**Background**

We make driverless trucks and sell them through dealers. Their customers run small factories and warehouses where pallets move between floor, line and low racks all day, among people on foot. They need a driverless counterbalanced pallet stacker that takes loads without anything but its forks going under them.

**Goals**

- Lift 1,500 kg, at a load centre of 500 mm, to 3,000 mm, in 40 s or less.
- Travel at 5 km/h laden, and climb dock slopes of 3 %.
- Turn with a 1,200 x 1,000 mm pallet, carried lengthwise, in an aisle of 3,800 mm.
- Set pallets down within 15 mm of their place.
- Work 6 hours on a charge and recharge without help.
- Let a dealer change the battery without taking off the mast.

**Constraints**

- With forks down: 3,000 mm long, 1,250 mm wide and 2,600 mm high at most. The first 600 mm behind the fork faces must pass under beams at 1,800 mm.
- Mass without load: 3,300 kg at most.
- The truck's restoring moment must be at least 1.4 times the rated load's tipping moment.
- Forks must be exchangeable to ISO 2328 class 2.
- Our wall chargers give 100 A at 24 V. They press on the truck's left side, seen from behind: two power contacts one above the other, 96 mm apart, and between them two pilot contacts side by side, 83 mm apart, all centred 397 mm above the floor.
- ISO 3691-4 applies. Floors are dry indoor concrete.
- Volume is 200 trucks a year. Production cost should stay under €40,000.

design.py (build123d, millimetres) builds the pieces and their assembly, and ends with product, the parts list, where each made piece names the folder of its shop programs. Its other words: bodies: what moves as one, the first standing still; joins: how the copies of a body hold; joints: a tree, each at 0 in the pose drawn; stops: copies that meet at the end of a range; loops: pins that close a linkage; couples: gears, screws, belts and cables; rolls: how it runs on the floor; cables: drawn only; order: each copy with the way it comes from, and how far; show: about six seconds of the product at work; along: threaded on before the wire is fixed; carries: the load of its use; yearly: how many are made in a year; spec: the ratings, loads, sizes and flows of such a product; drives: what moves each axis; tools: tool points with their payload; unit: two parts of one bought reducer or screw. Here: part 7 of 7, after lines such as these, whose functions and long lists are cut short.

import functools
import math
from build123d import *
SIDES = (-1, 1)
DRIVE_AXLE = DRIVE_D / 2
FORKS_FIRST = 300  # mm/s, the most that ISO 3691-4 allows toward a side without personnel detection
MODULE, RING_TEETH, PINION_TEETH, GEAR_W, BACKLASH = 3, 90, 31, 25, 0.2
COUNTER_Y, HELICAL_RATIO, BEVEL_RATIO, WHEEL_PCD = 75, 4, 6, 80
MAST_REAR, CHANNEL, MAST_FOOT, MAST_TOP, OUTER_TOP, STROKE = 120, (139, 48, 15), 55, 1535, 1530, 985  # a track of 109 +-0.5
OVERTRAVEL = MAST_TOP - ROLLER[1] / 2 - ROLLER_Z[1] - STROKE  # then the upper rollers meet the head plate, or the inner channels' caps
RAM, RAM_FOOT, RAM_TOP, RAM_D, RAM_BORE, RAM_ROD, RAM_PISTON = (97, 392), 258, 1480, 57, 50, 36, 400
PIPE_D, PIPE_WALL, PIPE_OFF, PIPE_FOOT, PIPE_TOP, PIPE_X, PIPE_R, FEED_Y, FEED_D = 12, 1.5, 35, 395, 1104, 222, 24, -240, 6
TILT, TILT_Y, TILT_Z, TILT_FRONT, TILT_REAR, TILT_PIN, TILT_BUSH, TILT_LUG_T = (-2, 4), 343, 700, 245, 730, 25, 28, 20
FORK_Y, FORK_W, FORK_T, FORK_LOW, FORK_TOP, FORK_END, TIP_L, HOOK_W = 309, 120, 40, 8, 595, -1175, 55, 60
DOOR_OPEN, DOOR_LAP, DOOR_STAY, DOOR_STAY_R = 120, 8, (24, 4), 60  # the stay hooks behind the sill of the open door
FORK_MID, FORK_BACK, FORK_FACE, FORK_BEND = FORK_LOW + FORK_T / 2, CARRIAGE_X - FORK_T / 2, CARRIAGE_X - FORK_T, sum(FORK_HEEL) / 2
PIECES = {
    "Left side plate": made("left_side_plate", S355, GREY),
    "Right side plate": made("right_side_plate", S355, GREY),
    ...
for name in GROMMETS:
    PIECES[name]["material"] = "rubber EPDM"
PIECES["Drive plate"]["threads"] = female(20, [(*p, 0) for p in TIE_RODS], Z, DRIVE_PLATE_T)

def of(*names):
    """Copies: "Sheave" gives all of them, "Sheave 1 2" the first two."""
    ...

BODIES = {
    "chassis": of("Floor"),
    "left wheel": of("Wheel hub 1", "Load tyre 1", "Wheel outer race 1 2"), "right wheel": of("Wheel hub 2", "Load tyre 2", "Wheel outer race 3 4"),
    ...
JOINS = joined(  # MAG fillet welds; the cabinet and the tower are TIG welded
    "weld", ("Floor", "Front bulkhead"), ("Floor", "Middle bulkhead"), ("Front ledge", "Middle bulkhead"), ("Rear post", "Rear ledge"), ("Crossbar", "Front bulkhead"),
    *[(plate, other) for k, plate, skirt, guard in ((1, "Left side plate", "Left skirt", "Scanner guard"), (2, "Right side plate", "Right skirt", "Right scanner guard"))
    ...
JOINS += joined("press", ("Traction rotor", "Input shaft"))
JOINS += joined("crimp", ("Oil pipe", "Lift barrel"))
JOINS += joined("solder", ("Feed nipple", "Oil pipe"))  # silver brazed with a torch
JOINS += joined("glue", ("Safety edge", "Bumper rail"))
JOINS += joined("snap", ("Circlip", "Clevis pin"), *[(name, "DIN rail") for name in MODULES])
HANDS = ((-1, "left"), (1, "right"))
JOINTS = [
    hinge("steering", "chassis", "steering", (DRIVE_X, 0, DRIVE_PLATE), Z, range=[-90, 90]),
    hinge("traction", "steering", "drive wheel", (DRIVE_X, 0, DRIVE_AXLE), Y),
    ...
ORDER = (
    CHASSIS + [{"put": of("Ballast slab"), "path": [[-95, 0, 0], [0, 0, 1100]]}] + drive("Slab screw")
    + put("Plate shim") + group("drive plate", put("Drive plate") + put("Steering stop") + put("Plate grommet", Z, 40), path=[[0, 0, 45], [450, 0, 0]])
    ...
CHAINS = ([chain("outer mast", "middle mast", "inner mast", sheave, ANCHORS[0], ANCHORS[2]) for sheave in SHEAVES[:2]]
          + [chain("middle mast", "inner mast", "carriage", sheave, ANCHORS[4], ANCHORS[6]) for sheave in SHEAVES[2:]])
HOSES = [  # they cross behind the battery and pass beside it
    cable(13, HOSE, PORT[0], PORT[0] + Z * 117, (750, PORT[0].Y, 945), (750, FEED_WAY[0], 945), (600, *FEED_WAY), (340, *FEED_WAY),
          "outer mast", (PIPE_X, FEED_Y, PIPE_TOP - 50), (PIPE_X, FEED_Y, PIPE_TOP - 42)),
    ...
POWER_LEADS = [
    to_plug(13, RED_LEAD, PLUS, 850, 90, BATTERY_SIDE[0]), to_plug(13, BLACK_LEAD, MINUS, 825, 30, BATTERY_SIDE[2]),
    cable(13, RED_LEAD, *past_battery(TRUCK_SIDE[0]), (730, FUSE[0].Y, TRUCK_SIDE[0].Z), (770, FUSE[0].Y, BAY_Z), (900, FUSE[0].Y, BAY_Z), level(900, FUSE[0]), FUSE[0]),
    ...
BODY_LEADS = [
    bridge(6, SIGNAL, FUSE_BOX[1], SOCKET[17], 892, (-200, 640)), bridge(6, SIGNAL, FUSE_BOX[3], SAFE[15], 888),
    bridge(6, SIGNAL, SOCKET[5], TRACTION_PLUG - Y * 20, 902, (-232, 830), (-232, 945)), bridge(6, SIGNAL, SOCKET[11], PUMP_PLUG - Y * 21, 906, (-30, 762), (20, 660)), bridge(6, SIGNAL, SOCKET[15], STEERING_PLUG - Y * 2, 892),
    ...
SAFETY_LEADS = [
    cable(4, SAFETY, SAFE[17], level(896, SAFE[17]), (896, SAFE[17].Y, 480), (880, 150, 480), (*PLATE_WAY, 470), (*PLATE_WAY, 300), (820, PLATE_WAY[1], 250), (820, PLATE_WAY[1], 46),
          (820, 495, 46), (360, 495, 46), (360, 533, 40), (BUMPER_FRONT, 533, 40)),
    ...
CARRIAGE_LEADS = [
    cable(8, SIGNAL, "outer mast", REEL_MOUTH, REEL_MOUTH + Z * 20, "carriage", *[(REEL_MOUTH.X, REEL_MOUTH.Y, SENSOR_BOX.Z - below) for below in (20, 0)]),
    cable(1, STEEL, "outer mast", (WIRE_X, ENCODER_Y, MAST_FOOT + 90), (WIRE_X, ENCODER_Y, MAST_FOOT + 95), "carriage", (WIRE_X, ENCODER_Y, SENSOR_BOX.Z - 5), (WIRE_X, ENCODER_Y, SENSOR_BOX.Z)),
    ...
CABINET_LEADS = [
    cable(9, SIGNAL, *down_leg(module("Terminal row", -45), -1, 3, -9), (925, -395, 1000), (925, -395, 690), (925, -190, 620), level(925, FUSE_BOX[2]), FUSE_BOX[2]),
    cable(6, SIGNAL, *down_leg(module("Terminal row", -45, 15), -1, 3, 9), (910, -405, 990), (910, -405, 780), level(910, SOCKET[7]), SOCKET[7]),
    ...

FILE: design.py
# Supply rails
#   Battery, 24 V, 200 Ah, 400 A, 600 A for 30 s, fused inside: 50 mm2 through its connector, the main fuse (400 A, slow) and the disconnect (500 A), behind which every load hangs.
#     Minus returns through the minus bar and the connector, not through the frame.
#     Driving, steering and lifting together take 336 A for the 27 s of a lift, and 477 A for the 3 s of a start.
#   Power rail, 24 V, after the main and the second contactor in series (500 A each): traction controller (250 A), pump controller (250 A), steering drive (10 mm2, behind its own fuse of 60 A).
#   Charging, 29 V, 100 A: lugs on the two long contacts, 25 mm2, through the charge contactor, which closes only when the pilot contacts meet the charger's, and a fuse of 125 A to the disconnect's battery side.
#     So the disconnect kills control rail and drives at the dock too, and the charge contactor drops with them.
#   Charging by hand, 29 V, 100 A: from the socket in the right side plate, 25 mm2, straight to that fuse. It needs no coil, and its voltage wakes a battery that has cut off; its pilot contacts bar travel.
#   Control rail, 24 V, 15 A: from the disconnect's output through the control fuse (20 A) and the console key (25 A), 2.5 mm2, to the fuse box. Its ways: the cabinet's terminals
#     (15 A, 2 x 2.5 mm2 up the left leg), the body junction (4 A) and the safety module (5 A), these two on L-coded M12 plugs.
#   Clean rail, 24 V, 10 A: from the converter, through the terminals, for computer, IO board (4 A), safety controller, switch, radio, lidar and rear camera. The IO board makes its own 3.3 V.
# Motors, brakes and encoders
#   Traction motor, 130 A rated, 250 A peak: traction controller U, V, W, 35 mm2. Its encoder: a lead to the controller and one to the safety module. Its brake (1.5 A): safety module.
#   Steering motor, 21 A rated, 42 A peak: steering drive. Its absolute encoder: a lead to the drive and one to the safety module.
#   Pump motor, 170 A: pump controller B+ and M-, 50 mm2. Lowering and two tilt valves, 1.2 A each: the controller's plug, a lead each.
#   Height encoder, tilt sensor and pressure sensor: body junction. The tilt sensor levels the forks, and bars forward tilt above 500; the pressure sensor refuses more than 1650 kg.
# Stop circuit, two channels throughout
#   Safety controller: three stop buttons, mode key, reset button and two scanners (a lead down each leg); its own safe bus goes down the left leg to the safety module.
#   Safety module, in: safety edge, traction and steering encoders, both contactors' mirror contacts, and the two mast switches, which latch as the magnet passes
#     (travel slows above 540, the lift 170 under its top). Out: each contactor's coil, the brake, and safe torque off of the three drives.
#   The truck travels hood first, where its scanners look. Forks first they see nothing, so it only creeps into a pallet's place: the safety module reads speed and direction from the traction
#     encoder, and trips above FORKS_FIRST. Laden that is 0.2 kJ, and the brake stops it in 65 mm. Speaker and beacon warn meanwhile, and the tip sensors stop it too.
# Sensors, buttons and lamps
#   Pallet switch, fork tip sensors, slack-chain switches (they shut the lowering valve) and the pallet camera's supply: junction box on the carriage, the reel and its mast lead, body junction.
#   Pallet camera's data: the reel's Ethernet pairs, and a lead from the reel up the left leg to the Ethernet switch.
#   Battery management (through the connector's auxiliary contacts), the pilot contacts of plate and socket, battery gauge,
#     service socket, horn, charge contactor's coil and the three drives' CAN: body junction, a lead each; CAN goes up the left leg to the computer.
#   Lidar and rear camera: a supply lead from the terminals and an Ethernet lead each, through the arch. Antennas: radio. Touchscreen: computer, with a loop at the door's hinges.
#   Beacon, spotlight, work lights, speaker, filter fan, start button and power lamp: IO board, a keyed plug each.
# Signal cables are drawn as one line for all their cores, and without their plugs and ties
CABLES = CHAINS + HOSES + POWER_LEADS + BODY_LEADS + SAFETY_LEADS + CARRIAGE_LEADS + CABINET_LEADS

PAYLOAD, LOAD_CENTRE, APPROACH = 1500, 500, 200  # the approach to a pallet, in degrees of the drive wheel
product = {
    "name": "Autonomous counterbalanced pallet stacker, 1500 kg",
    "yearly": 200,
    "pieces": PIECES,
    "bodies": BODIES,
    "joins": JOINS,
    "joints": JOINTS,
    "loops": [{"between": [f"{side} tilt rod", "outer mast"], "at": [TILT_FRONT, s * TILT_Y, TILT_Z], "axis": [0, 1, 0]} for s, side in HANDS],
    "stops": [{"joint": "lift", "at": 0, "between": ["Moving channel-1", "Mast sill-1"]}, {"joint": "lift", "at": STROKE, "between": ["Lift rod-1", "Lift barrel-1"]},
              {"joint": "inner lift", "at": STROKE + OVERTRAVEL, "between": ["Mast roller-7", "Head plate-1"]},
              {"joint": "carriage lift", "at": STROKE + OVERTRAVEL, "between": ["Mast roller-11", "Channel cap-1"]},
              {"joint": "door", "at": DOOR_OPEN, "between": ["Door stay-1", "Door stop-1"]}],
    "couples": [
        {"follows": "steering pinion", "drive": "steering", "ratio": -RING_TEETH / PINION_TEETH, "between": ["Pinion-1", "Ring gear-1"]},
        {"follows": "countershaft", "drive": "traction", "ratio": BEVEL_RATIO, "between": ["Countershaft-1", "Output shaft-1"], "unit": True},
        {"follows": "traction rotor", "drive": "countershaft", "ratio": -HELICAL_RATIO, "between": ["Input shaft-1", "Countershaft-1"], "unit": True},
        {"follows": "inner lift", "drive": "lift", "ratio": 1, "cable": True},
        {"follows": "carriage lift", "drive": "inner lift", "ratio": 1, "cable": True},
    ],
    "rolls": {"along": [-1, 0, 0], "driven_by": "traction", "wheels": [["traction", "Drive tyre-1"], ["left wheel", "Load tyre-1"], ["right wheel", "Load tyre-2"],
                                                                      ["left castor wheels", "Castor wheels-1"], ["right castor wheels", "Castor wheels-2"]]},
    "drives": [
        {"joint": "traction", "by": ["Traction stator-1", "Traction rotor-1"], "rated": 205, "peak": 430, "speed": 764, "brake": True},  # 9.4 N m x 24 x 0.92, peak at 250 A; 6 km/h, hood first only
        {"joint": "steering", "by": ["Steering motor-1", "Steering shaft-1"], "rated": 250, "peak": 500, "speed": 77},  # 1.27 N m x 80 x 90 / 31 x 0.85
        {"joint": "lift", "by": ["Lift barrel-1", "Lift rod-1"], "rated": 67000, "peak": 67000, "speed": 53, "brake": True},  # two bores of 50 at 180 bar x 0.95; 160 mm/s at the empty forks
        {"joint": "tilt", "by": ["Tilt barrel-1", "Tilt rod-1"], "rated": 26000, "peak": 26000, "speed": 2, "brake": True},  # two annuli 50/28 at 180 bar x 0.95, 575 above the pivot
    ],
    "tools": [{"on": "Fork-1", "at": [FORK_FACE - LOAD_CENTRE, 0, FORK_LOW + FORK_T], "payload_kg": PAYLOAD}],
    "cables": CABLES,
    "order": ORDER,
    "show": [{"move": {"traction": -APPROACH}, "seconds": round(math.radians(APPROACH) * DRIVE_AXLE / FORKS_FIRST, 1), "steady": True},
             {"move": {"lift": 70}, "seconds": 0.6}, {"move": {"tilt": TILT[1]}, "seconds": 0.5}, {"move": {"steering": 75}, "seconds": 0.5},
             {"move": {"steering": 0, "tilt": 0}, "seconds": 0.5}, {"move": {"lift": STROKE}, "seconds": 1.6}, {"move": {"lift": 0, "traction": 0}, "seconds": 1.6}],
    "carries": [{"on": of("Fork"), "newtons": round(PAYLOAD * 9.81)}],
    "spec": {"size": [2653, 1130, 2324], "grams": 2900000, "volts": 24, "run_hours": 6, "loads": [{"in": "Oil pipe-1", "bar": 180}],
             "flows": [{"of": "hydraulic oil", "bar": 180, "in": [PIPE_X, FEED_Y, PIPE_TOP - 38], "out": [RAM[0], s * RAM[1], RAM_PISTON - 5], "bore": 5} for s in SIDES]},
}
